We run cooling and process lines of DN150 and need a hand-operated butterfly valve that shuts them off or throttles them.
The present mix of valves leaks after a few years, and several types cannot be repaired on site.

1. It fits between PN10 flanges 56 mm apart (EN 558 series 20, ± 0.5 mm), 285 mm outside, with eight M20 bolts on a 240 mm circle, 22.5° off the vertical. The pipes are 159 mm inside. We don't want to fit separate flange gaskets.
2. It carries water, cold brine and dilute chemicals, up to 100 °C, and stands outdoors.
3. It works at 10 bar and seals in both directions. Tests: seat 11 bar, shell 15 bar.
4. Fully open, at least 70% of its bore is free.
5. Deposits stiffen old valves, so the operator must be able to put 180 Nm on the valve's shaft with no more than 270 N of hand force.
6. Closing from fully open takes 8 to 30 seconds at a brisk pace, to avoid water hammer. Clockwise closes.
7. Nothing reaches further than 170 mm to either side of the pipe's centre line, as the lines run close together.
8. It stays where it is left, at any opening, and shows its position. Each end position can be shifted by at least 4° either way on site.
9. The operator comes off, so that our spare actuators fit: four M8 bolts on a 70 mm circle (ISO 5211 size F07), two of them in line with the pipe, and a 14 mm square drive. The shaft must stay in if this is done under pressure.
10. The seat can be changed with hand tools.
11. One fitter lifts it: 16 kg at most, complete.
12. We need 3,000 a year, at a works cost of 140 euros or less.

The designer's answer:

**What the brief loads**

At 10 bar the shut disc carries 1 N/mm² × π/4 × 155² = 18.9 kN, half on each shaft. The drive carries 180 Nm. These two figures size most of the valve.

**1. A ring between the flanges**

A body with its own flanges would add two rings of 285 mm, each about 19 mm thick and 3.6 kg. That takes the valve from about 13 kg to 20 kg, over the limit. I use a wafer body, 56 mm long, which the pipe bolts clamp. Four bolts pass through 23 mm holes in its ears and centre it. The other four clear the 210 mm crown by 5 mm.

The ring is 7.5 mm thick at its faces and 10 mm in the middle. At the shell test its hoop stress is about 1.5 × 190 / (2 × 7.5) = 19 MPa. Coated ductile iron, yielding at about 250 MPa, is ample, and the cost aim rules out stainless steel for the heaviest piece.

**2. A seat that resists chemicals and still springs**

Plain rubber seals well, but many chemicals attack it. Solid PTFE resists them, but creeps and doesn't spring back. So a 3 mm PTFE liner meets the fluid, and EPDM behind it supplies the spring. Two beads on the rubber stand 1.7 mm over the body's bore, which squeezes it by about 10%.

The liner is 58 mm wide, so it stands 1 mm proud of each face and is its own flange gasket.

**3. A disc on two short shafts**

A through shaft needs a thick hub right across the bore, and pins that stand in the fluid. I use two 18 mm shafts in blind sockets. The disc is a lens, 19 mm thick in the middle and 6 mm at the rim, with two 32 mm hubs. Edge on, lens and hubs cover about 3,900 mm² of 18,900, and the seat's lands another 130, which leaves 79% free.

The plate is weakest where the lower hub begins, 36 mm off centre. There the pressure bends it with about 580 Nm; over a section modulus of 3,400 mm³ that is 170 MPa, or 187 MPa in the 11 bar seat test. Cast 316 yields at about 205 MPa cold, but at only about 175 MPa at 100 °C, which would leave next to nothing in hand where the trade asks for about 1.5. So the disc is cast in duplex stainless steel 2205, which still yields at about 330 MPa at 100 °C and leaves 330 / 170 = 1.9. The hubs hold too: where the lower socket ends, 41 mm off centre, hub and plate together see 555 Nm / 3,750 mm³ = 148 MPa.

The rim is a 2.5 mm band of a sphere, rounded R3 on both sides so that no edge scrapes the PTFE. Flat hub ends bear on flat lands in the liner, 150 mm apart, and carry the seal round the shafts.

**4. Shafts that neither bend nor fly out**

From the hub's end to the middle of the inner bush is 30 mm. 9.4 kN × 30 mm on an 18 mm shaft gives about 500 MPa. Annealed stainless steel would bend. The 13.9 mm square sees 180 Nm / 559 mm³ = 322 MPa in torsion; with all the bending too, at most √(630² + 3 × 322²) = 840 MPa. Hardened 420 holds if tempered below 300 °C, as it then yields at about 1,300 MPa.

An inner bush carries 9,430 / (18 × 20) = 26 MPa, which suits PTFE on steel (about 140 MPa when slow). An O-ring on each shaft backs up the hub seal.

Pressure pushes the upper shaft out with up to 314 N. A C-washer in its groove, under a circlip in the body, holds it when the operator is off. A screw plug holds the lower shaft, which is tapped M8 for a puller.

**5. 180 Nm from one hand**

A lever would need 180 / 270 = 0.67 m, against 170 mm of room, and it could slam the valve. A bevel gear would not hold the disc against the flow. A single-start worm does both jobs: its lead angle is 3.6°, below the friction angle of about 7° for greased steel on iron.

With 38 teeth, 90° takes 9.5 turns. A ratio of 32:1 would still be slow enough, but would raise the hand force by 19%, to 287 N when the grease is poor.

At a friction of 0.12 the thread's efficiency is 0.33. The worm needs 180 / (38 × 0.33) = 14.4 Nm; sleeves and hub bring that to an estimated 18 Nm. The hand pulls at the middle of the rim. On a 148 mm handwheel that is 65.5 mm out and would take 18 / 0.0655 = 275 N, a little too much. On this one of 190 mm it is 86.5 mm out and takes 18 / 0.0865 = 208 N.

**6. Where the worm's push goes**

The teeth carry 180 Nm / 33.3 mm = 5.4 kN, which is also the worm's end thrust. Needle bearings pass it to the housing walls, and bronze sleeves take the side load. The worm is case hardened. The sector is ductile iron, grade 700-2, with teeth 0.6 mm thicker than standard and the worm's thread thinner to match. The teeth are hobbed without a throat, so they touch over a narrow patch at first and bed in. Their stress on that patch isn't shown, and must be worked out before release.

**7. Ends that can be set**

Two M8 stop screws meet the sector's flanks 25 mm off the axis, with 180 / 0.025 = 7.2 kN at full torque. Moving a screw by 2.2 mm shifts the end by 5°. Jam screws lock them inside their holes.

**How each piece is made at 3,000 a year**

Patterns, a wax die and a rubber mould pay at this number; progressive dies do not.

- Body: sand cast with its parting through the ears, faced, bored, drilled and powder coated. The shaft bore is one straight 20 mm hole.
- Housing, cover and handwheel: sand cast in grey iron, machined and coated. The housing's cavity opens upwards.
- Disc: investment cast in duplex 2205 and solution annealed, with 1 mm of stock on rim and hub ends; rim turned, sockets machined, square broached.
- Liner: turned from sintered tube, its lands milled. Backing: moulded onto it.
- Shafts: turned, squares milled on the upper one, hardened, journals ground.
- Sector: sand cast, turned, broached and hobbed. Worm: turned, threaded, case hardened and ground.
- Input shaft: bright bar, cross drilled, ground and plated.
- Sleeves: sintered and sized.
- Indicator, C-washer and nameplate: laser cut. Gasket: steel-rule die.
- Bought: bushes, thrust bearings, O-rings, input seal, caps, circlip, plug and its washer, pins, rivets, screws and spring washers.

**Order of assembly**

1. Press three bushes into the coated body, then the seat, with its shaft holes in line.
2. Force the disc in edge first and turn it.
3. Insert the upper shaft with O-ring and C-washer, and fit the circlip. Insert the lower shaft with its O-ring, then washer and plug.
4. Press the sleeves into the housing. Lower in the sector with its O-rings and cap, then the worm and its thrust bearings.
5. Slide the input shaft through and pin the worm. Fit seal, cap, grease, gasket and cover.
6. Fit the indicator; pin the handwheel on.
7. Bolt the gearbox to the body from below.
8. Set both stops and lock them. Test, and rivet the nameplate on.

**Check against the brief**

1. Flanges: met as drawn, 56 mm long, and the bolts clear. For ± 0.5 mm the faces must be turned, and the casting has no stock for that yet. Open, the disc is 144 mm across where it leaves the seat, inside the 159 mm pipe. The seat replaces the gaskets.
2. Fluids and 100 °C: to be tested with each chemical; EPDM is good for about 120 °C. Outdoors, all outside resists rust but the blackened jam screws, which must be stainless, and the sector's bare hub end under the pointer, which must be coated.
3. Pressure: the ring is strong enough, and so is the disc, with 1.9 in hand at 100 °C; sealing at 11 bar, both ways, is to be tested, and so is the seat's life, by cycling hot and cold.
4. Free bore: met, 79%.
5. Hand force: met by estimate at the full 180 Nm, with 208 N at the middle of the rim when the grease is good. At a friction of 0.15 in the thread the wheel needs about 20.9 Nm, or 20.9 / 0.0865 = 242 N. The valve itself should need only 90 to 125 Nm, which keeps normal use well below 270 N. The pulls are to be measured.
6. Closing: met at a turn a second, with 9.5 turns clockwise in 9.5 seconds. The margin is thin: above 1.2 turns a second it would take less than 8. The pace must be timed; if it is quicker, the gear needs more teeth.
7. Room: met, 152.5 mm to the handwheel's rim.
8. Holding: met, if up to 0.7° of play will do (see below). Stops: met, ± 5° at each end. A pointer shows the position; how well it reads from a few steps away is to be tested.
9. Bolt circle, 14 mm square and shaft retention: met. The square stands 34 mm out, and its flats face the bolts when the valve is shut, so whether the spare actuators' sockets are deep enough and lie the right way round is to be tested. If not, the square must change; a spigot would also need a recess in the flange.
10. Seat change: to be tested. The shafts come out with spanners, a hexagon key, circlip pliers and an M8 bolt as puller; pressing the new seat in and forcing the disc into it by hand must be tried.
11. Mass: met, about 13 kg by volume: body 4.4, disc 2.0, the valve's other pieces 1.5, gearbox and wheel 5.2.
12. Cost: not costed. Iron castings, stainless steel only where the fluid or the load demands it, and cheap tooling serve it. The duplex disc will cost more than one of 316. Quotes must show whether the valve stays within 140 euros.

Weak spots that stay open:

- The PTFE is up to 5.5 mm thick under the lands, so the seat grips less there: an estimated 0.4 mm a side against 0.7 mm elsewhere. If it leaks there, the lands must be raised.
- The pipe flanges squeeze the seat further, to an estimated 1.3 to 1.5 mm a side, which costs torque, to be measured between flanges.
- The sector's teeth should bed in by 0.1 to 0.4 mm. With the valve shut, the stop takes that up; when throttling, the disc gains up to 0.4 / 33.3 = 0.012 rad, or 0.7°, of play; the buyer has to say whether that will do.

design.py (build123d, millimetres) builds the pieces and their assembly, and ends with product, the parts list, where each made piece names the folder of its shop programs. Its other words: bodies: what moves as one, the first standing still; joins: how the copies of a body hold; joints: a tree, each at 0 in the pose drawn; holds_by: the pair that keeps a setting, or hand, or load; flexible: thin and springy; stops: copies that meet at the end of a range; couples: gears, screws, belts and cables; order: each copy with the way it comes from, and how far; show: about six seconds of the product at work; stands: false if it is held, hung or bolted down; mounted: what a wall, door or bench holds; in_place: wound, tied or threaded where it sits; yearly: how many are made in a year; spec: the ratings, loads, sizes and flows of such a product.

FILE: design.py
"""DN150 PN10 wafer butterfly valve with a PTFE seat, a 38:1 worm gearbox and a handwheel."""
from math import acos, asin, cos, degrees, pi, radians, sin, sqrt, tan

from build123d import *


STROKE, AJAR, WHEEL_TURN = 90, 9, -9
DRAFT, CAST_R, EDGE_R = 1.5, 3, 2
PLAY, BREAK, LEAD_IN = 0.05, 0.5, 1
GRIP, RUBBER_GRIP = 0.07, 0.3  # what is pressed in is this much larger than its hole
CORD, GROOVE_W, GROOVE_DEPTH = 2, 2.7, 1.6  # O-rings are squeezed 20%

# Body: origin in the middle of the bore, flow along y
FACE_TO_FACE = 56  # EN 558 series 20
RING_D, CROWN_D, BODY_BORE, TOP, BOTTOM = 205, 210, 190, 226, 143
EAR_W, EAR_H, EAR_T, EAR_R = 138, 269, 11, 26
PIPE_PCD, EAR_HOLE, EAR_ANGLE = 240, 23, 22.5  # EN 1092 PN10/16, M20 bolts
NECK_T, NECK_FLAT, NECK_TIP, NECK_R = 44, 17, 28, 12
FLANGE_D, FLANGE_T, MOUNT_PCD, MOUNT_HOLE = 92, 14, 70, 9  # ISO 5211 F07 bolt circle, with its holes on the centre lines
ROOT_D, ROOT_H = 54, 2  # where the flange's faced underside ends
STEM_BORE, RECESS_D, RECESS_H = 20, 30, 6
CLIP_D, CLIP_T, CLIP_GROOVE = 31.4, 1.2, 1.3  # DIN 472 for a bore of 30
PLUG_D, PLUG_PITCH, PLUG_L, PLUG_HEAD_D, PLUG_HEAD_H = 24, 1.5, 14, 29, 4  # DIN 908, wide enough to pass the O-ring
PLUG_SEAL_T, PLUG_SEAT_D, PLUG_SEAT_H, PLUG_TAP = 2, 30, 4, 18.5
PLATE_W, PLATE_H, PLATE_T, PLATE_Z = 25, 23, 0.5, 187
RIVETS, RIVET_D, RIVET_L, RIVET_HOLE = [(-9, 3), (9, 3)], 2, 5, 2.2

# Seat and disc
BORE, MOUTH_D, SEAT_W, BACKING_W, LINER_D, LIP_R = 155, 161, 58, 57, 186, 2
LINER_T, CHANNEL_R = 3, 6
LAND, LAND_W = 75, 34  # flat lands under the disc's hubs
# The seat is drawn free. The body squeezes its rubber 10% at two beads, which closes the liner 0.7 a side onto the disc
BACKING_GRIP, BEAD_H, BEAD_Y, BEAD_W, BEAD_CREST = 0.1, 1.7, 14, 7, 1.5
DISC_T, DISC_RIM_T = 19, 6  # the disc spans the two shafts under 19 kN
DISC_BAND, DISC_RIM_R, DISC_RIM_FALL = 2.5, 3, 0.8  # the sealing band is rounded off both ways, so that no edge scrapes the liner
DISC_HUB_D, DISC_HUB_R, UPPER_HUB_L, LOWER_HUB_L = 32, 5, 46, 39

# Valve shafts
STEM_D, HEAD_D, SQUARE, SQUARE_R, STEM_OUT = 18, 19.8, 14, 2.5, 34  # ISO 5211 square
SOCKET_ROUND, SOCKET_SQUARE, PILOT_D, PILOT_H, PIVOT_H = 12, 27, 14.5, 41, 34
BUSH_L, UPPER_HEAD_L, LOWER_HEAD_L = 20, 20, 11
NOSE_D = 17  # the lower square's corners are turned down for a cone that leads the journal through bushes and seat
PULLER_D, PULLER_TAP = 8, 12  # a bolt draws the lower shaft when the seat is changed
KEEPER_T, KEEPER_BORE, KEEPER_GROOVE_W, KEEPER_GROOVE_D = 2, 16.5, 2.6, 16  # C-washer

# Gear housing and cover: origin in the middle of the mounting face
DRUM_D, FOOT_H, CASE_H = 101, 7, 52
PAD_W, PAD_Y, PAD_TOP = 68, 52.5, 44.5
BOX_W, BOX_Y, BOX_R, BOSS_D, BOSS_X = 82, 76, 5, 30, 46
CENTRES, WORM_Z = 47, 34
CAVITY_D, FLOOR, FLOOR_STEP, THRUST_SEAT_D, REGISTER_D, REGISTER_H = 75, 17.5, 2, 62, 78, 3
POCKET_L, POCKET_W, POCKET_R, WORM_BORE = 52, 41, 6.5, 19
STOP_X, STOP_D, STOP_L, JAM_L = 25, 8, 25, 8  # a jam screw locks each sunk stop screw
MOUNT_D, MOUNT_L, MOUNT_TAP, MOUNT_WASHER_T = 8, 25, 11.5, 2  # lengths
COVER_D, COVER_T, TAIL_W, TAIL_Y, TAIL_R, TAIL_BLEND = 100, 8.5, 64, 73, 8, 30
COLLAR_D, COLLAR_H = 50, 2
GASKET_T, GASKET_GAP = 1, 0.8
COVER_PCD, COVER_ANGLES = 89, (36, 144, 232, 308)
SCREW_D, SCREW_L, SCREW_HOLE, SCREW_TAP, SCREW_WASHER_T = 6, 20, 6.6, 11, 1.6  # lengths
TICKS, TICK_R, TICK_L, TICK_W, TICK_H = 5, 34, 8, 2, 0.5
DIAL_D, DIAL_T, POINTER_R, POINTER_W = 47, 1.5, 29, 36
DIAL_PITCH, DIAL_SCREW_D, DIAL_SCREW_L, DIAL_HOLE = 30, 4, 8, 4.5

# Gears
MODULE, TEETH, PRESSURE_ANGLE, BACKLASH, FACE_W, WORM_PD = 1.75, 38, 20, 0.25, 20, 27.5
THICKER = 0.6  # the iron teeth are thicker than standard, and the hard worm's thread thinner
HUB_D, SHOULDER_D, FLANK, FLANK_R, HUB_FLOAT = 42, 48, 15, 5.5, 0.5
THREAD_L, WORM_NECK_D, WORM_FILLET, WORM_PIN_X, WORM_COLLAR, WORM_FLOAT = 22, 22.5, 1, 15.2, 2.5, 0.2
THRUST_D, THRUST_T, SLEEVE_L, SEAL_D, SEAL_T, CAP_T = 28, 4, 12, 22, 5, 6
INPUT_D, INPUT_PLAY, PIN_D = 15, 0.08, 5

# Handwheel: origin on the nave's inner face
WHEEL_X, WHEEL_D, RIM_W, RIM_T, DISH = 90, 190, 17, 15, 55
NAVE_D, NAVE_L, NAVE_PIN, NAVE_FLARE = 35, 29, 10, [(20.5, 20), (26, 24), (26.5, 29)]
SPOKES, SPOKE_W, SPOKE_T, WINDOW_R, WINDOW_TIP_R, WINDOW_DRAFT = 5, 14, 6, 14, 7, 6
SPOKE_BACK, SPOKE_FRONT = [(19, 22), (28, 30), (32, 37), (57, 52)], [(55, 58), (34, 43), (25, 43), (22, 27)]  # (radius, height)

COARSE = {4: 0.7, 6: 1, 8: 1.25}
LEAD_ANGLE = asin(MODULE / WORM_PD)  # 3.6 degrees, so the worm locks itself
LEAD = pi * MODULE / cos(LEAD_ANGLE)
PITCH_R = TEETH * LEAD / (2 * pi)
TIP_R, ROOT_R = PITCH_R + MODULE, PITCH_R - 1.25 * MODULE
WORM_D, WORM_ROOT_D, WORM_L = WORM_PD + 2 * MODULE, WORM_PD - 2.5 * MODULE, POCKET_L - 2 * THRUST_T - WORM_FLOAT
GAP_ROOT = round(LEAD / 2 + THICKER + BACKLASH - 2.5 * MODULE * tan(radians(PRESSURE_ANGLE)), 1)
GAP_Z = LEAD * (((STROKE / 2 - AJAR) * TEETH + 90 + WHEEL_TURN) / 360 % 1)  # where the worm's groove crosses its +x side
COVER_Z = CASE_H + GASKET_GAP
HUB_BOTTOM, SHOULDER_TOP, HUB_TOP = BREAK, COVER_Z - REGISTER_H - HUB_FLOAT, COVER_Z + COVER_T + COLLAR_H + 1
HUB_RINGS = (FLOOR / 2, COVER_Z + COVER_T / 2)
SQUARE_TOP = STEM_OUT + 2
INPUT_START, INPUT_END = CAP_T + 1 - BOSS_X, WHEEL_X + NAVE_L
BACKING_BACK = [(BODY_BORE / 2 + over, y) for over, y in (
    (BACKING_GRIP, BEAD_Y - BEAD_W / 2), (BEAD_H, BEAD_Y - BEAD_CREST / 2), (BEAD_H, BEAD_Y + BEAD_CREST / 2),
    (BACKING_GRIP, BEAD_Y + BEAD_W / 2), (BACKING_GRIP, BACKING_W / 2))]
KEEPER_Z = TOP - RECESS_H
CLIP_Z, KEEPER_GROOVE_Z = KEEPER_Z + KEEPER_T + 2 * PLAY, KEEPER_Z + KEEPER_T / 2
PLUG_Z, PLUG_DRILLED = PLUG_SEAT_H - PLUG_SEAL_T - BOTTOM, PLUG_TAP + 1.5 * PLUG_PITCH
AXIS_Z = PLUG_HEAD_H - PLUG_Z
STEM_SHOULDER, STEM_END, PIVOT_END, PIVOT_TOP = LAND - SOCKET_ROUND + 2, LAND - SOCKET_ROUND - SOCKET_SQUARE + 1, PLUG_Z + PLUG_L + 0.2, PIVOT_H - LAND - 1
UPPER_RING, LOWER_RING = TOP - UPPER_HEAD_L + 5, PIVOT_END + LOWER_HEAD_L - 3.5
BUSH_ZS = (-BODY_BORE / 2 - BUSH_L - 0.2, BODY_BORE / 2 + 0.2, TOP - UPPER_HEAD_L - 1 - BUSH_L)
EAR_HOLES = GridLocations(PIPE_PCD * sin(radians(EAR_ANGLE)), PIPE_PCD * cos(radians(EAR_ANGLE)), 2, 2).locations
MOUNT_HOLES = PolarLocations(MOUNT_PCD / 2, 4).locations
COVER_HOLES = [Rot(Z=a) * Pos(COVER_PCD / 2, 0) for a in COVER_ANGLES]
DIAL_HOLES = PolarLocations(DIAL_PITCH / 2, 2).locations
WORM_AXIS = Location((0, CENTRES, WORM_Z), (0, 90, 0))
PLATE_PLACE = Plane.XZ.location * Pos(0, PLATE_Z, NECK_T / 2)
UP, DOWN = ((Align.CENTER, Align.CENTER, end) for end in (Align.MIN, Align.MAX))
FLIP = Rot(X=180)


def mirrored(half):
    """A section that is symmetric about y = 0, from its upper half."""
    return [*half, *((x, -y) for x, y in reversed(half))]


def tapped(d, depth):
    """The sizes of a blind tapped hole: core, thread, thread depth, drilled depth."""
    return (d - COARSE[d]) / 2, d / 2, depth, depth + 1.5 * COARSE[d]


def rims(part, *levels, radius):
    """The round edges of that radius at those heights."""
    return [e for e in part.edges().filter_by(GeomType.CIRCLE) if abs(e.radius - radius) < 0.01 and any(abs(e.arc_center.Z - z) < 0.01 for z in levels)]


def ring(outer, inner, height):
    with BuildPart(mode=Mode.PRIVATE) as part:
        Cylinder(outer / 2, height, align=UP)
        Hole(inner / 2)
    return part.part


def turned_groove(root, width, z):
    band = ring(2 * root, root, width)
    return Pos(Z=z - width / 2) * band.fillet(BREAK, rims(band, 0, width, radius=root / 2))


def ring_groove(bore, z):
    return turned_groove(bore - 2 * GROOVE_DEPTH, GROOVE_W, z)


def body_casting():
    """Parted through the ears: one half, mirrored."""
    with BuildPart() as body:
        with BuildSketch(Plane.XY.offset(-BOTTOM)) as neck:
            Polygon((-NECK_TIP, 0), (-NECK_FLAT / 2, -NECK_T / 2), (NECK_FLAT / 2, -NECK_T / 2), (NECK_TIP, 0), align=None)
            mirror(about=Plane.XZ)
            fillet(neck.vertices().group_by(Axis.Y)[1], NECK_R)
            fillet(neck.vertices().group_by(Axis.Y)[0], CAST_R + 1)
        extrude(amount=BOTTOM + TOP)
        fillet(body.edges().group_by(Axis.Z)[0], CAST_R)
        split(bisect_by=Plane.XZ)
        with BuildPart() as ears:
            with BuildSketch(Plane.XZ):
                RectangleRounded(EAR_W, EAR_H, EAR_R)
            extrude(amount=EAR_T / 2, taper=DRAFT)
            fillet(ears.edges().group_by(Axis.Y)[0], EDGE_R)
        fillet([e for e in body.edges(Select.NEW) if e.center().Y < -0.1], CAST_R)
        with BuildSketch() as section:
            Polygon((0, 0), (0, -FACE_TO_FACE / 2), (RING_D / 2, -FACE_TO_FACE / 2), (CROWN_D / 2, 0), align=None)
            fillet(section.vertices().group_by(Axis.X)[1], EDGE_R)
        revolve(axis=Axis.Y)
        fillet([e for e in body.edges(Select.NEW) if e.center().Y < -0.1], CAST_R)
        mirror(about=Plane.XZ)
        with Locations((0, 0, TOP)):
            Cylinder(ROOT_D / 2, FLANGE_T + ROOT_H, align=DOWN)
            fillet(body.edges(Select.NEW).group_by(Axis.Z)[0], EDGE_R)
            Cylinder(FLANGE_D / 2, FLANGE_T, align=DOWN)
        with BuildSketch(Plane(PLATE_PLACE).offset(-NECK_T / 4)):
            RectangleRounded(PLATE_W + 2, PLATE_H + 2, EDGE_R)
        extrude(amount=NECK_T / 4, taper=2 * DRAFT)
    return body.part


def make_body():
    with BuildPart() as body:
        add(body_casting())
        with Locations(Plane.XZ):
            Hole(BODY_BORE / 2, FACE_TO_FACE)
            with Locations(EAR_HOLES):
                Hole(EAR_HOLE / 2, EAR_T)
        with Locations((0, 0, TOP)):
            CounterBoreHole(STEM_BORE / 2, RECESS_D / 2, RECESS_H, TOP + BOTTOM)
            with Locations(MOUNT_HOLES):
                Hole(MOUNT_HOLE / 2, FLANGE_T)
        with Locations((0, 0, CLIP_Z)):
            Cylinder(CLIP_D / 2, CLIP_GROOVE, align=UP, mode=Mode.SUBTRACT)
        with Locations(Pos(Z=-BOTTOM) * FLIP):
            CounterBoreHole(PLUG_D / 2, PLUG_SEAT_D / 2, PLUG_SEAT_H, PLUG_TAP)
            Hole((PLUG_D - PLUG_PITCH) / 2, PLUG_DRILLED)
        chamfer(rims(body, 0, radius=BODY_BORE / 2) + rims(body, KEEPER_Z, PLUG_DRILLED - BOTTOM, radius=STEM_BORE / 2), LEAD_IN)
        with Locations(PLATE_PLACE), Locations(RIVETS):
            Hole(RIVET_D / 2, RIVET_L)
    return body.part


def liner_channel():
    """The section of the channel between the liner's flanges, which the backing fills."""
    with BuildSketch(mode=Mode.PRIVATE) as channel:
        with Locations((LINER_D / 2, 0)):
            Rectangle((LINER_D - BORE) / 2 - LINER_T, SEAT_W - 2 * LINER_T, align=(Align.MAX, Align.CENTER))
        fillet(channel.vertices().group_by(Axis.X)[0], CHANNEL_R)
    return channel.sketch


def make_seat_liner():
    with BuildPart() as liner:
        with BuildSketch() as section:
            Polygon(*mirrored([(LINER_D / 2, SEAT_W / 2), (MOUTH_D / 2, SEAT_W / 2), (LAND, LAND_W / 2)]), align=None)
            fillet(section.vertices().group_by(Axis.X)[1], LIP_R)
            add(liner_channel(), mode=Mode.SUBTRACT)
        revolve(axis=Axis.Y)
        with BuildSketch(Plane.XZ):
            Circle(BORE / 2)
            Rectangle(LINER_D, 2 * LAND, mode=Mode.INTERSECT)
        extrude(amount=SEAT_W, both=True, mode=Mode.SUBTRACT)
        Hole(STEM_D / 2)
    return liner.part


def make_seat_backing():
    with BuildPart() as backing:
        with BuildSketch():
            Polygon(*mirrored([*BACKING_BACK, (LINER_D / 2, BACKING_W / 2)]), align=None)
            add(liner_channel())
        revolve(axis=Axis.Y)
        Hole(STEM_D / 2)
    return backing.part


def disc_casting(stock=1):
    """A lens with two hubs, and stock on its rim and hub ends."""
    reach = BORE / 2 + 10
    fall = (DISC_T - DISC_RIM_T) / 2 * (2 * reach / BORE) ** 2
    with BuildPart() as disc:
        with BuildSketch():
            with BuildLine():
                face = TangentArc((0, DISC_T / 2), (reach, DISC_T / 2 - fall), tangent=(1, 0))
                Polyline(face @ 1, (reach, 0), (0, 0), face @ 0)
            make_face()
            mirror(about=Plane.XZ)
        revolve(axis=Axis.Y)
        for side, length in ((Rot(), UPPER_HUB_L), (FLIP, LOWER_HUB_L)):
            with BuildPart(mode=Mode.PRIVATE) as hub:
                Cylinder(DISC_HUB_D / 2, BORE / 2, align=UP)
                fillet(rims(hub, 0, radius=DISC_HUB_D / 2), DISC_HUB_R)
            add(side * Pos(Z=LAND - length) * hub.part)
        Box(2 * BORE, BORE, 2 * (LAND + stock), mode=Mode.INTERSECT)
        fillet([e for e in disc.faces().filter_by(GeomType.SPHERE).edges() if abs(e.center().X) < DISC_HUB_D / 2 and 1 < abs(e.center().Z) < LAND], CAST_R)
        Cylinder(BORE / 2 + stock, BORE, rotation=(90, 0, 0), mode=Mode.INTERSECT)
    return disc.part


def make_disc():
    with BuildPart() as disc:
        add(disc_casting())
        with BuildSketch() as rim:
            Circle(BORE / 2)
            Rectangle(BORE, DISC_BAND + 2 * DISC_RIM_R, align=(Align.MIN, Align.CENTER), mode=Mode.INTERSECT)
            fillet([v for v in rim.vertices() if v.X > 1 and abs(v.Y) > 1], DISC_RIM_R)
            Rectangle(BORE / 2 - DISC_RIM_FALL, BORE, align=(Align.MIN, Align.CENTER))
        revolve(axis=Axis.Y, mode=Mode.INTERSECT)
        Box(2 * BORE, BORE, 2 * LAND, mode=Mode.INTERSECT)
        with Locations((0, 0, LAND)):
            CounterBoreHole(PILOT_D / 2, STEM_D / 2, SOCKET_ROUND, PILOT_H)
        with BuildSketch(Plane.XY.offset(LAND - SOCKET_ROUND)):
            RectangleRounded(SQUARE, SQUARE, SQUARE_R)
        extrude(amount=-SOCKET_SQUARE, mode=Mode.SUBTRACT)
        with Locations((0, 0, -LAND)):
            Hole(STEM_D / 2, PIVOT_H)
    return disc.part


def make_upper_shaft():
    with BuildPart() as shaft:
        with Locations((0, 0, TOP)):
            Cylinder((STEM_D - PLAY) / 2, TOP - STEM_SHOULDER, align=DOWN)
            Cylinder(HEAD_D / 2, UPPER_HEAD_L, align=DOWN)
        chamfer(rims(shaft, TOP, TOP - UPPER_HEAD_L, radius=HEAD_D / 2), BREAK)
        with BuildSketch(Plane.XY.offset(STEM_END)):
            RectangleRounded(SQUARE - 2 * PLAY, SQUARE - 2 * PLAY, SQUARE_R)
        extrude(amount=TOP + STEM_OUT - STEM_END)
        fillet(shaft.edges(Select.NEW).filter_by_position(Axis.Z, TOP - PLAY, TOP + PLAY), BREAK)
        ends = shaft.edges().group_by(Axis.Z)
        chamfer(ends[0] + ends[-1], LEAD_IN)
        with BuildSketch(Plane.XZ):
            Polygon((NOSE_D / 2, STEM_END), (STEM_D / 2, STEM_END), (STEM_D / 2, STEM_SHOULDER + LEAD_IN), (NOSE_D / 2, STEM_SHOULDER), align=None)
        revolve(mode=Mode.SUBTRACT)
        add(ring_groove(STEM_BORE, UPPER_RING), mode=Mode.SUBTRACT)
        add(turned_groove(KEEPER_GROOVE_D, KEEPER_GROOVE_W, KEEPER_GROOVE_Z), mode=Mode.SUBTRACT)
    return shaft.part


def make_lower_shaft():
    core, *thread, drilled = tapped(PULLER_D, PULLER_TAP)
    with BuildPart() as shaft:
        with Locations((0, 0, PIVOT_END)):
            Cylinder((STEM_D - PLAY) / 2, PIVOT_TOP - PIVOT_END, align=UP)
            Cylinder(HEAD_D / 2, LOWER_HEAD_L, align=UP)
        chamfer(rims(shaft, PIVOT_TOP, radius=(STEM_D - PLAY) / 2), LEAD_IN)
        chamfer(rims(shaft, PIVOT_END + LOWER_HEAD_L, radius=HEAD_D / 2), BREAK)
        add(ring_groove(STEM_BORE, LOWER_RING), mode=Mode.SUBTRACT)
        with Locations(Pos(Z=PIVOT_END) * FLIP):
            CounterBoreHole(core, *thread, drilled)
        with Locations((0, 0, PIVOT_END + drilled)):  # the drill's point
            Cone(core, 0, 0.6 * core, align=UP, mode=Mode.SUBTRACT)
    return shaft.part


def make_c_washer():
    with BuildPart() as washer:
        with BuildSketch() as flat:
            Circle((RECESS_D - BREAK) / 2)
            SlotCenterPoint((RECESS_D / 2, 0), (0, 0), KEEPER_BORE, mode=Mode.SUBTRACT)
            fillet(flat.vertices().group_by(Axis.X)[-1], 1)
        extrude(amount=KEEPER_T)
    return washer.part


def make_nameplate():
    with BuildPart() as plate:
        with BuildSketch():
            RectangleRounded(PLATE_W, PLATE_H, 1)
            with Locations(RIVETS):
                Circle(RIVET_HOLE / 2, mode=Mode.SUBTRACT)
        extrude(amount=PLATE_T)
    return plate.part


def housing_casting(stock=0):
    """The outside, parted at the height of the worm; stock lies on its top and its foot."""
    with BuildSketch() as plan:
        Circle(DRUM_D / 2)
        Rectangle(BOX_W, BOX_Y, align=(Align.CENTER, Align.MIN))
        fillet([v for v in plan.vertices() if v.Y > 1], BOX_R)
    with BuildSketch() as padded:
        add(plan.sketch)
        Rectangle(PAD_W, PAD_Y, align=(Align.CENTER, Align.MAX))
        fillet([v for v in padded.vertices() if v.Y < -1], EDGE_R)
    parting = Plane.XY.offset(WORM_Z)
    with BuildPart() as case:
        with Locations(WORM_AXIS):
            Cylinder(BOSS_D / 2, 2 * BOSS_X + 2)
        with BuildSketch(parting):
            Rectangle(2 * BOSS_X, 2 * BOX_Y)
        extrude(amount=BOSS_D, both=True, taper=DRAFT, mode=Mode.INTERSECT)
        fillet(case.edges().filter_by(GeomType.ELLIPSE), EDGE_R)
        extrude(parting * padded.face(), PAD_TOP - WORM_Z, taper=DRAFT)
        extrude(parting * plan.face(), CASE_H + stock - WORM_Z, taper=DRAFT)
        extrude(-(parting * padded.face()), WORM_Z - FOOT_H, taper=DRAFT)
        fillet(case.edges().group_by(Axis.Z)[0], EDGE_R / 2)
        fillet([e for e in case.edges().filter_by(GeomType.ELLIPSE) if abs(e.center().X) < BOX_W / 2 and e.center().Y > DRUM_D / 4], EDGE_R)
        with BuildSketch(Plane.YX.offset(-FOOT_H)):
            Circle(FLANGE_D / 2)
        extrude(amount=FOOT_H + stock, taper=DRAFT)
        fillet(rims(case, FOOT_H, radius=FLANGE_D / 2), EDGE_R)
    return case.part

def housing_cavity():
    with BuildPart() as cavity:
        with BuildSketch(Plane((0, 0, CASE_H), z_dir=(0, 0, -1))):
            Circle(CAVITY_D / 2)
        extrude(amount=CASE_H - FLOOR - FLOOR_STEP, taper=DRAFT)
        fillet(cavity.edges().group_by(Axis.Z)[0], CAST_R)
    return cavity.part

def make_housing():
    with BuildPart() as case:
        add(housing_casting())
        add(housing_cavity(), mode=Mode.SUBTRACT)
        with BuildSketch(Plane.XY.offset(FLOOR)):
            Circle(THRUST_SEAT_D / 2)
            with Locations((0, CENTRES)):
                RectangleRounded(POCKET_L, POCKET_W, POCKET_R)
        extrude(amount=CASE_H, mode=Mode.SUBTRACT)
        with Locations((0, 0, CASE_H)):
            CounterBoreHole(HUB_D / 2, REGISTER_D / 2, REGISTER_H)
            with Locations(COVER_HOLES):
                CounterBoreHole(*tapped(SCREW_D, SCREW_TAP))
        chamfer(rims(case, FLOOR, radius=HUB_D / 2), LEAD_IN)
        with Locations(FLIP), Locations(MOUNT_HOLES):
            CounterBoreHole(*tapped(MOUNT_D, MOUNT_TAP))
        with Locations(WORM_AXIS * Pos(Z=BOSS_X)):
            CounterBoreHole(WORM_BORE / 2, SEAL_D / 2, SEAL_T)
        with BuildSketch(Plane.XZ), Locations((-STOP_X, WORM_Z), (STOP_X, WORM_Z)):
            Circle(STOP_D / 2)
        extrude(amount=PAD_Y, mode=Mode.SUBTRACT)
    return case.part


def cover_outline():
    with BuildSketch(mode=Mode.PRIVATE) as plan:
        Circle(COVER_D / 2)
        with Locations((0, TAIL_Y / 2)):
            Rectangle(TAIL_W, TAIL_Y)
        fillet([v for v in plan.vertices() if 1 < v.Y < TAIL_Y - 1], TAIL_BLEND)
        fillet(plan.vertices().group_by(Axis.Y)[-1], TAIL_R)
    return plan.sketch


def cover_casting():
    with BuildPart() as cover:
        extrude(cover_outline(), COVER_T, taper=DRAFT)
        fillet(cover.edges().group_by(Axis.Z)[-1], EDGE_R / 2)
    return cover.part


def make_cover():
    with BuildPart() as cover:
        add(cover_casting())
        Cylinder(COLLAR_D / 2, COVER_T + COLLAR_H, align=UP)
        Cylinder(REGISTER_D / 2 - PLAY, REGISTER_H, align=DOWN)
        Hole(HUB_D / 2)
        chamfer(rims(cover, -REGISTER_H, radius=HUB_D / 2), LEAD_IN)
        with Locations(COVER_HOLES):
            Hole(SCREW_HOLE / 2)
        with BuildSketch(Plane.XY.offset(COVER_T)), PolarLocations(TICK_R, TICKS, 0, STROKE, endpoint=True):
            SlotOverall(TICK_L, TICK_W)
        extrude(amount=-TICK_H, mode=Mode.SUBTRACT)
    return cover.part


def make_gasket():
    with BuildPart() as gasket:
        with BuildSketch():
            add(cover_outline())
            Circle(REGISTER_D / 2, mode=Mode.SUBTRACT)
            with Locations((0, CENTRES)):
                RectangleRounded(POCKET_L, POCKET_W, POCKET_R, mode=Mode.SUBTRACT)
            with Locations(COVER_HOLES):
                Circle(SCREW_HOLE / 2, mode=Mode.SUBTRACT)
        extrude(amount=GASKET_T)
    return gasket.part


def tooth_flank(r):
    """The point at radius r on the involute flank of a tooth that is centred on +x."""
    pressure = radians(PRESSURE_ANGLE)
    roll = acos(min(PITCH_R * cos(pressure) / r, 1))
    angle = (LEAD / 2 + THICKER) / (2 * PITCH_R) + tan(pressure) - pressure - tan(roll) + roll
    return r * cos(angle), r * sin(angle)


def make_sector():
    twist = degrees(FACE_W * tan(LEAD_ANGLE) / PITCH_R)  # helical teeth without a throat
    base_r = PITCH_R * cos(radians(PRESSURE_ANGLE))
    with BuildPart() as sector:
        with BuildSketch(mode=Mode.PRIVATE) as tooth:
            with BuildLine():
                flank = Spline([tooth_flank(base_r + (TIP_R - base_r) * k / 4) for k in range(5)])
                Line((0, 0), flank @ 0)
                mirror(about=Plane.XZ)
                RadiusArc(*mirrored([tooth_flank(TIP_R)]), TIP_R)
            make_face()
        with BuildSketch(Plane.XY.offset(WORM_Z - FACE_W / 2), mode=Mode.PRIVATE) as gear:
            Circle(ROOT_R)
            with PolarLocations(0, TEETH, 180 / TEETH - twist / 2):  # so that each stop flank ends in a tooth
                add(tooth.sketch)
        add(Solid.extrude_linear_with_rotation(gear.sketch.face(), (0, 0, WORM_Z - FACE_W / 2), (0, 0, FACE_W), twist))
        for side in (1, -1):  # the flanks that meet the stop screws
            split(bisect_by=Plane.YZ.rotated((0, 0, side * STROKE / 2)).offset(-FLANK))
        with Locations((0, 0, FLOOR)):
            Cylinder(SHOULDER_D / 2, SHOULDER_TOP - FLOOR, align=UP)
        fillet([e for e in sector.edges(Select.NEW).filter_by(Axis.Z) if abs(e.length - FACE_W) < 0.01], FLANK_R)
        with Locations((0, 0, HUB_BOTTOM)):
            Cylinder(HUB_D / 2 - PLAY, HUB_TOP - HUB_BOTTOM, align=UP)
        chamfer(rims(sector, HUB_BOTTOM, HUB_TOP, radius=HUB_D / 2 - PLAY), BREAK)
        add([ring_groove(HUB_D, z) for z in HUB_RINGS], mode=Mode.SUBTRACT)
        with Locations((0, 0, HUB_TOP)):
            CounterBoreHole(PILOT_D / 2, WORM_BORE / 2, HUB_TOP - SQUARE_TOP)
            with Locations(Rot(Z=-STROKE / 2)), Locations(DIAL_HOLES):
                CounterBoreHole(*tapped(DIAL_SCREW_D, DIAL_SCREW_L))
        with BuildSketch():
            RectangleRounded(SQUARE, SQUARE, SQUARE_R, rotation=STROKE / 2)
        extrude(amount=SQUARE_TOP, mode=Mode.SUBTRACT)
    return sector.part


def make_worm():
    flare = 3 * MODULE * tan(radians(PRESSURE_ANGLE))
    with BuildPart() as groove:
        with BuildLine():
            Helix(LEAD, LEAD, WORM_PD / 2)
        with BuildSketch(Plane.XZ):
            Polygon(*mirrored([(WORM_ROOT_D / 2 + 3 * MODULE, GAP_ROOT / 2 + flare), (WORM_ROOT_D / 2, GAP_ROOT / 2)]), align=None)
        sweep(is_frenet=True)
    with BuildPart() as worm:
        Cylinder(WORM_D / 2, THREAD_L, rotation=(0, 0, 90))
        chamfer(worm.edges().filter_by(GeomType.CIRCLE), MODULE)
        with Locations(Rot(Z=90), FLIP * Rot(Z=-90)), Locations((0, 0, WORM_L / 2)):  # collars back the thin thrust washers
            Cylinder(THRUST_D / 2, WORM_COLLAR, align=DOWN)
        Cylinder(WORM_NECK_D / 2, WORM_L - WORM_COLLAR, rotation=(0, 0, 90))
        fillet(worm.edges(Select.NEW), WORM_FILLET)
        for turn in range(-3, 2):
            add(Pos(Z=GAP_Z + (turn + 0.5) * LEAD) * Rot(Z=180) * groove.part, mode=Mode.SUBTRACT)
        Hole(INPUT_D / 2)
        with Locations(Plane.YZ * Pos(0, WORM_PIN_X)):
            Hole(PIN_D / 2)
    return worm.part


def make_input_shaft():
    with BuildPart() as shaft:
        with Locations((0, 0, INPUT_START)):
            Cylinder((INPUT_D - INPUT_PLAY) / 2, INPUT_END - INPUT_START, align=UP)
        chamfer(shaft.edges().filter_by(GeomType.CIRCLE), LEAD_IN)
        with Locations(Plane.YZ * Pos(0, WORM_PIN_X), Plane.XZ * Pos(0, WHEEL_X + NAVE_PIN)):
            Hole(PIN_D / 2)
    return shaft.part


def make_sleeve():
    with BuildPart() as sleeve:
        add(ring(WORM_BORE + GRIP, INPUT_D + PLAY, SLEEVE_L))  # the bore closes to size as it is pressed in
        chamfer(sleeve.edges().filter_by(GeomType.CIRCLE), BREAK)
    return sleeve.part


def handwheel_casting():
    rim_r = (WHEEL_D - RIM_W) / 2
    with BuildSketch() as windows:
        Circle(rim_r - 4)
        with PolarLocations(rim_r / 2, SPOKES, 90):
            Rectangle(rim_r, SPOKE_W, mode=Mode.SUBTRACT)
        fillet(windows.vertices().sort_by_distance((0, 0))[SPOKES:], WINDOW_R)
        fillet(windows.vertices().sort_by_distance((0, 0))[:SPOKES], WINDOW_TIP_R)
    with BuildPart() as wheel:
        with BuildSketch(Plane.YZ) as web:
            Polygon((0, SPOKE_BACK[0][1]), *SPOKE_BACK, (rim_r + 2, DISH - SPOKE_T / 2),
                    (rim_r + 2, DISH + SPOKE_T / 2), *SPOKE_FRONT, (0, SPOKE_FRONT[-1][1]), align=None)
            fillet([v for v in web.vertices() if 1 < v.X < rim_r], CAST_R)
        revolve()
        extrude([Pos(Z=DISH + SPOKE_T) * -face for face in windows.faces()], DISH, taper=WINDOW_DRAFT, mode=Mode.SUBTRACT)
        fillet(wheel.edges(Select.NEW), EDGE_R / 2)
        with BuildSketch(Plane.YZ) as nave:
            Polygon((0, 0), (NAVE_D / 2, 0), *NAVE_FLARE, (0, NAVE_L), align=None)
            fillet([v for v in nave.vertices() if v.X > 1], EDGE_R)
        revolve()
        fillet(wheel.edges(Select.NEW), CAST_R)
        with BuildSketch(Plane.YZ), Locations((rim_r, DISH)):
            SlotOverall(RIM_W, RIM_T)
        revolve()
    return wheel.part


def make_handwheel():
    with BuildPart() as wheel:
        add(handwheel_casting())
        Hole(INPUT_D / 2)
        with Locations(Plane.XZ * Pos(0, NAVE_PIN)):
            Hole(PIN_D / 2)
    return wheel.part


def make_indicator():
    with BuildPart() as dial:
        with BuildSketch() as flat:
            Circle(DIAL_D / 2)
            Polygon((0, -POINTER_W / 2), (POINTER_R, 0), (0, POINTER_W / 2), align=None)
            fillet([v for v in flat.vertices() if v.X > 0], 1)
            with Locations(DIAL_HOLES):
                Circle(DIAL_HOLE / 2, mode=Mode.SUBTRACT)
        extrude(amount=DIAL_T)
    return dial.part


def make_hex_screw(d, length, across, head):
    with BuildPart() as screw:
        Cylinder(across / sqrt(3), head, align=UP)
        chamfer(rims(screw, head, radius=across / sqrt(3)), across / 14)
        with BuildSketch():
            RegularPolygon(across / 2, 6, major_radius=False)
        extrude(amount=head, mode=Mode.INTERSECT)
        Cylinder(d / 2, length, align=DOWN)
    return screw.part


def make_set_screw(length):
    with BuildPart() as screw:
        Cylinder(STOP_D / 2, length, align=DOWN)
        chamfer(rims(screw, -length, radius=STOP_D / 2), 0.6)
        with BuildSketch():
            RegularPolygon(STOP_D / 4, 6, major_radius=False)
        extrude(amount=-3, mode=Mode.SUBTRACT)
    return screw.part


def make_indicator_screw():
    with BuildPart() as screw:
        Cylinder(DIAL_SCREW_D, 3.1, align=UP)
        fillet(screw.edges().group_by(Axis.Z)[-1], 1.7)
        with Locations((0, 0, 1.4)), PolarLocations(0, 2, angular_range=180):
            Box(4.4, 1, 2, align=UP, mode=Mode.SUBTRACT)
        Cylinder(DIAL_SCREW_D / 2, DIAL_SCREW_L, align=DOWN)
    return screw.part


def make_plug():
    with BuildPart() as plug:
        Cylinder(PLUG_HEAD_D / 2, PLUG_HEAD_H, align=UP)
        Cylinder(PLUG_D / 2, PLUG_L, align=DOWN)
        with BuildSketch(Plane.XY.offset(PLUG_HEAD_H)):
            RegularPolygon(PLUG_D / 4, 6, major_radius=False)
        extrude(amount=-7.5, mode=Mode.SUBTRACT)
    return plug.part


def make_circlip():
    with BuildPart() as clip:
        with BuildSketch():
            Circle(CLIP_D / 2)
            Circle(CLIP_D / 2 - 3, mode=Mode.SUBTRACT)
            with Locations((-CLIP_D / 2, 0)):
                Rectangle(CLIP_D / 2, 12, mode=Mode.SUBTRACT)
            with PolarLocations(13, 2, 155, 100):
                Circle(2.4)
                Circle(1, mode=Mode.SUBTRACT)
        extrude(amount=CLIP_T)
    return clip.part


def make_rivet():
    with BuildPart() as rivet:
        Cylinder(1.75, 1.3, align=UP)
        fillet(rivet.edges().group_by(Axis.Z)[-1], 1.2)
        add(Pos(Z=(BREAK - RIVET_L) / 2) * make_pin(RIVET_L + BREAK, RIVET_D))
    return rivet.part


def make_pin(length, d=PIN_D):
    """A grooved pin: three ridges beside its grooves grip the hole."""
    with BuildPart() as pin:
        Cylinder(d / 2, length)
        chamfer(pin.edges().filter_by(GeomType.CIRCLE), d / 10)
        with PolarLocations(0.45 * d + GRIP / 2, 3, 30):  # as they lie once driven in
            Cylinder(d / 20, length - d / 2)
    return pin.part


def make_o_ring(bore):
    with BuildPart() as seal:
        Torus(bore / 2 - GROOVE_DEPTH + CORD / 2, CORD / 2)
    return seal.part


if __name__ == "__main__":
    valve, gearbox = Pos(Z=AXIS_Z), Pos(Z=AXIS_Z + TOP)
    stem, dial = valve * Rot(Z=AJAR), gearbox * Pos(Z=HUB_TOP) * Rot(Z=AJAR)
    worm_axis = gearbox * WORM_AXIS
    turned, worm_ends = worm_axis * Rot(Z=WHEEL_TURN), (worm_axis, worm_axis * FLIP)
    stops = [gearbox * Location((x, -FLANK - STOP_L, WORM_Z), (90, 0, 0)) for x in (STOP_X, -STOP_X)]
    mounts = [gearbox * hole * Pos(Z=-FLANGE_T) * FLIP for hole in MOUNT_HOLES]
    lids = [gearbox * hole * Pos(Z=COVER_Z + COVER_T) for hole in COVER_HOLES]
    assembly = Compound(children=[
        valve * make_body(),  # Body-1
        valve * make_seat_liner(),  # Seat liner-1
        valve * make_seat_backing(),  # Seat backing-1
        stem * make_disc(),  # Disc-1
        stem * make_upper_shaft(),  # Upper shaft-1
        stem * make_lower_shaft(),  # Lower shaft-1
        *[valve * Pos(Z=z) * ring(STEM_BORE + GRIP, STEM_D, BUSH_L) for z in BUSH_ZS],  # Shaft bush
        *[stem * Pos(Z=z) * make_o_ring(STEM_BORE) for z in (UPPER_RING, LOWER_RING)],  # Shaft O-ring
        valve * Pos(Z=KEEPER_Z) * make_c_washer(),  # C-washer-1
        valve * Pos(Z=CLIP_Z) * make_circlip(),  # Circlip-1
        valve * Pos(Z=PLUG_Z) * ring(PLUG_HEAD_D, PLUG_D + 0.3, PLUG_SEAL_T),  # Plug washer-1
        valve * Pos(Z=PLUG_Z) * FLIP * make_plug(),  # Bottom plug-1
        valve * PLATE_PLACE * make_nameplate(),  # Nameplate-1
        *[valve * PLATE_PLACE * Pos(x, y, PLATE_T) * make_rivet() for x, y in RIVETS],  # Drive rivet
        gearbox * make_housing(),  # Housing-1
        gearbox * Pos(Z=CASE_H) * make_gasket(),  # Cover gasket-1
        gearbox * Pos(Z=COVER_Z) * make_cover(),  # Cover-1
        gearbox * Rot(Z=AJAR + STROKE / 2) * make_sector(),  # Sector-1
        *[gearbox * Pos(Z=z) * make_o_ring(HUB_D) for z in HUB_RINGS],  # Hub O-ring
        dial * make_indicator(),  # Indicator-1
        *[dial * hole * Pos(Z=DIAL_T) * make_indicator_screw() for hole in DIAL_HOLES],  # Indicator screw
        turned * Rot(Z=180) * make_worm(),  # Worm-1
        turned * make_input_shaft(),  # Input shaft-1
        turned * Location((0, 0, WORM_PIN_X), (0, 90, 0)) * make_pin(22),  # Worm pin-1
        turned * Pos(Z=WHEEL_X) * make_handwheel(),  # Handwheel-1
        turned * Location((0, 0, WHEEL_X + NAVE_PIN), (90, 0, 0)) * make_pin(35),  # Handwheel pin-1
        *[end * Pos(Z=POCKET_L / 2 - THRUST_T) * ring(THRUST_D, INPUT_D, THRUST_T) for end in worm_ends],  # Thrust bearing
        *[end * Pos(Z=POCKET_L / 2 + BREAK) * make_sleeve() for end in worm_ends],  # Input sleeve
        worm_axis * Pos(Z=BOSS_X - SEAL_T) * ring(SEAL_D + RUBBER_GRIP, INPUT_D - BREAK, SEAL_T),  # Input seal-1
        *[mouth * Cylinder((WORM_BORE + RUBBER_GRIP) / 2, CAP_T, align=DOWN) for mouth in (worm_axis * FLIP * Pos(Z=BOSS_X), dial)],  # End plug
        *[stop * make_set_screw(STOP_L) for stop in stops],  # Stop screw
        *[stop * Pos(Z=JAM_L) * make_set_screw(JAM_L) for stop in stops],  # Jam screw
        *[place * ring(9.9, 6.1, SCREW_WASHER_T) for place in lids],  # Cover washer
        *[place * Pos(Z=SCREW_WASHER_T) * make_hex_screw(SCREW_D, SCREW_L, 10, 4) for place in lids],  # Cover screw
        *[place * ring(14.8, 8.1, MOUNT_WASHER_T) for place in mounts],  # Mounting washer
        *[place * Pos(Z=MOUNT_WASHER_T) * make_hex_screw(MOUNT_D, MOUNT_L, 13, 5.3) for place in mounts],  # Mounting bolt
    ])


def copies(name, count):
    return [f"{name}-{k + 1}" for k in range(count)]


def put(names, way, travel):
    return {"put": [names] if isinstance(names, str) else names, "from": way, "travel": travel}


def made(folder, material, finish):
    return {"folder": folder, "material": material, "finish": finish}


def bought(name, material, finish):
    return {"bought": name, "material": material, "finish": finish}


ABOVE, BELOW, FRONT, RIGHT, LEFT = [0, 0, 1], [0, 0, -1], [0, -1, 0], [1, 0, 0], [-1, 0, 0]
SHUT, OPEN, PIN_SIN, PIN_COS = -AJAR, STROKE - AJAR, sin(radians(WHEEL_TURN)), cos(radians(WHEEL_TURN))
BLACK = "#262324 paint"
BAR, RATED_NM, RIM_FORCE = 10, 180, 270  # the valve needs 90 to 125 Nm of the gearbox's rating
product = {
    "name": "Wafer butterfly valve DN150 with worm gearbox and handwheel",
    "yearly": 3000,
    "pieces": {
        "Body": made("body", "ductile iron", "#0a6cc8 paint"),
        "Seat liner": made("seat_liner", "PTFE", "white plastic"),
        "Seat backing": made("seat_backing", "rubber EPDM", "black rubber"),
        "Disc": made("disc", "stainless steel 2205", "stainless steel"),  # duplex, as 316 is too weak at 100 °C
        "Upper shaft": made("upper_shaft", "stainless steel 420", "stainless steel"),  # both shafts are hardened
        "Lower shaft": made("lower_shaft", "stainless steel 420", "stainless steel"),
        "C-washer": made("c_washer", "stainless steel 304", "stainless steel"),
        "Nameplate": made("nameplate", "stainless steel 304", "stainless steel"),
        "Housing": made("housing", "cast iron", BLACK),
        "Cover": made("cover", "cast iron", BLACK),
        "Cover gasket": made("gasket", "rubber NBR", "black rubber"),
        "Sector": made("sector", "ductile iron", "cast iron"),  # grade 700-2 in place of 400-15, as its teeth have no throat
        "Worm": made("worm", "case-hardening steel 16MnCr5", "steel"),
        "Input shaft": made("input_shaft", "steel C45", "zinc steel"),
        "Input sleeve": made("sleeve", "sintered bronze", "bronze"),
        "Handwheel": made("handwheel", "cast iron", BLACK),
        "Indicator": made("indicator", "steel DC01", "yellow zinc steel"),
        "Shaft bush": bought("wrapped bush ISO 3547 18x20x20, PTFE on steel", "steel", "steel"),
        "Shaft O-ring": bought("ORING 16.5x2", "rubber EPDM", "black rubber"),
        "Hub O-ring": bought("ORING 38x2", "rubber NBR", "black rubber"),
        "Circlip": {**bought("internal circlip DIN 472 30x1.2", "stainless spring steel 301", "stainless steel"), "flexible": True},
        "Plug washer": bought("sealing washer DIN 7603 24x29x2", "aluminium", "aluminium"),
        "Bottom plug": {**bought("screw plug DIN 908 M24x1.5", "steel", "zinc steel"),
                        "threads": [{"male": True, "d": PLUG_D, "pitch": PLUG_PITCH, "from": [0, 0, 0], "to": [0, 0, -PLUG_L]}]},
        "Drive rivet": bought("grooved drive rivet ISO 8746 2x5", "stainless steel 304", "stainless steel"),
        "Worm pin": bought("grooved pin ISO 8740 5x22", "steel", "steel"),
        "Handwheel pin": bought("grooved pin ISO 8740 5x35", "steel", "yellow zinc steel"),
        "Thrust bearing": bought("needle thrust bearing AXK 1528 with two AS 1528 washers, 15x28x4", "bearing steel 100Cr6", "steel"),
        "Input seal": bought("radial shaft seal 15x22x5", "rubber NBR", "black rubber"),  # seal and plugs are thin rubber on a steel cup
        "End plug": bought("end cap seal 19x6", "rubber NBR", "black rubber"),
        "Cover washer": bought("spring washer DIN 7980 M6", "stainless spring steel 301", "stainless steel"),
        "Mounting washer": bought("spring washer DIN 127 M8", "spring steel", "zinc steel"),
        "Indicator screw": {"bought": "ISO7045 M4x8", "finish": "stainless steel"},  # thread sealant locks it
        "Stop screw": {"bought": "ISO4026 M8x25", "finish": "blackened steel"},  # class 45H; each shifts its end of the stroke 5 degrees either way
        "Jam screw": {"bought": "ISO4026 M8x8", "finish": "blackened steel"},  # thread sealant closes the hole
        "Cover screw": {"bought": "ISO4017 M6x20", "finish": "stainless steel"},
        "Mounting bolt": {"bought": "ISO4017 M8x25", "finish": "zinc steel"},
    },
    "bodies": {
        "frame": ["Body-1"],
        "disc": ["Disc-1", "Upper shaft-1", "Sector-1", "End plug-2", "Indicator-1", *copies("Indicator screw", 2), *copies("Shaft O-ring", 2), *copies("Hub O-ring", 2),
                 "Lower shaft-1"],  # a free pivot, which only friction turns with the disc
        "input": ["Handwheel-1", "Handwheel pin-1", "Input shaft-1", "Worm-1", "Worm pin-1"],
    },
    "joins": [
        ["Seat backing-1", "Seat liner-1", "overmould"], ["Seat backing-1", "Body-1", "press"], ["Circlip-1", "Body-1", "snap"], ["End plug-2", "Sector-1", "press"],
        ["C-washer-1", "Body-1", "rests"],  # it is captive under the circlip and free to turn
        *[[copy, "Body-1", "press"] for copy in copies("Shaft bush", 3) + copies("Drive rivet", 2)],
        *[[copy, "Housing-1", "press"] for copy in copies("Input sleeve", 2) + ["Input seal-1", "End plug-1"]],
        *[[f"{hub} pin-1", copy, "press"] for hub in ("Worm", "Handwheel") for copy in (f"{hub}-1", "Input shaft-1")],
    ],

    "joints": [
        {"name": "handwheel", "type": "hinge", "on": "frame", "moves": "input", "at": [0, CENTRES, AXIS_Z + TOP + WORM_Z], "axis": RIGHT, "range": [SHUT * TEETH, OPEN * TEETH]},
        {"name": "disc", "type": "hinge", "on": "frame", "moves": "disc", "at": [0, 0, AXIS_Z], "axis": ABOVE, "range": [SHUT, OPEN], "holds_by": ["Sector-1", "Worm-1"]},
    ],
    "couples": [{"follows": "disc", "drive": "handwheel", "ratio": 1 / TEETH, "between": ["Sector-1", "Worm-1"]}],

    "stops": [{"joint": "disc", "at": SHUT, "between": ["Sector-1", "Stop screw-1"]}, {"joint": "disc", "at": OPEN, "between": ["Sector-1", "Stop screw-2"]}],
    "order": [
        {"put": ["Body-1"]},
        put("Shaft bush-1", BELOW, 55), put("Shaft bush-2", ABOVE, 140), put("Shaft bush-3", ABOVE, 50),
        {"group": "seat", "steps": [{"put": ["Seat liner-1"]}, {"put": ["Seat backing-1"], "in_place": "poured"}]},  # pressed and cured on the liner
        put("@seat", FRONT, 70), put("Disc-1", FRONT, 60),  # the disc is forced in edge first and then turned
        {"group": "upper shaft", "steps": [{"put": ["Upper shaft-1"]}, put("Shaft O-ring-1", ABOVE, 55), put("C-washer-1", LEFT, 30)]},
        put("@upper shaft", ABOVE, 200), put("Circlip-1", ABOVE, 45),
        {"group": "lower shaft", "steps": [{"put": ["Lower shaft-1"]}, put("Shaft O-ring-2", BELOW, 15)]},
        put("@lower shaft", BELOW, 105), put("Plug washer-1", BELOW, 15), put("Bottom plug-1", BELOW, 25),
        {"group": "sector", "steps": [{"put": ["Sector-1"]}, put("Hub O-ring-1", BELOW, 15), put("Hub O-ring-2", ABOVE, 15), put("End plug-2", ABOVE, 15)]},
        {"group": "gearbox", "steps": [
            {"put": ["Housing-1"]}, put("Input sleeve-1", RIGHT, 25), put("Input sleeve-2", LEFT, 25), put("@sector", ABOVE, 60),
            {"put": ["Worm-1"], "path": [[0, 4, 0], [0, 0, 50]]}, put(copies("Thrust bearing", 2), ABOVE, 45),
            put("Input shaft-1", RIGHT, 95), put("Worm pin-1", [0, -PIN_SIN, PIN_COS], 45),
            put("Input seal-1", RIGHT, 80), put("End plug-1", LEFT, 15),  # then a fill of grease
            put("Cover gasket-1", ABOVE, 20), put("Cover-1", ABOVE, 25), put(copies("Cover washer", 4), ABOVE, 10), put(copies("Cover screw", 4), ABOVE, 30),
            put("Indicator-1", ABOVE, 10), put(copies("Indicator screw", 2), ABOVE, 15),
            put("Handwheel-1", RIGHT, 35), put("Handwheel pin-1", [0, -PIN_COS, -PIN_SIN], 45)]},
        put("@gearbox", ABOVE, 45),
        *[{"put": [f"Mounting {part}-{k + 1}"], "path": [[0, 0, -30], list(2 * hole.position)]} for k, hole in enumerate(MOUNT_HOLES) for part in ("washer", "bolt")],
        put(copies("Stop screw", 2), FRONT, 45), put(copies("Jam screw", 2), FRONT, 20),
        put("Nameplate-1", FRONT, 30), put(copies("Drive rivet", 2), FRONT, 30),
    ],
    "show": [{"move": {"handwheel": OPEN * TEETH}, "seconds": 3.5}, {"move": {"handwheel": SHUT * TEETH}, "seconds": 3.5}],
    "stands": False,
    "mounted": ["Body-1"],  # clamped between two pipe flanges
    "spec": {
        "mates": [["Body-1", f"PCD {MOUNT_PCD}"], ["Body-1", f"PCD {PIPE_PCD}"]],
        "work": [{"drive": "handwheel", "by": "hand", "out": "disc", "travel": STROKE, "newtons": 1000 * RATED_NM}],
        "loads": [{"joint": "disc", "newton_metres": RATED_NM}, {"joint": "handwheel", "newtons": RIM_FORCE}, {"in": "Body-1", "bar": BAR}],
        "flows": [{"of": "water", "bar": BAR, "in": [BORE / 4, -26, AXIS_Z], "out": [BORE / 4, 26, AXIS_Z],
                   "open": {"handwheel": OPEN * TEETH}, "shut": {"handwheel": SHUT * TEETH}, "bore": 60}],
    },
}
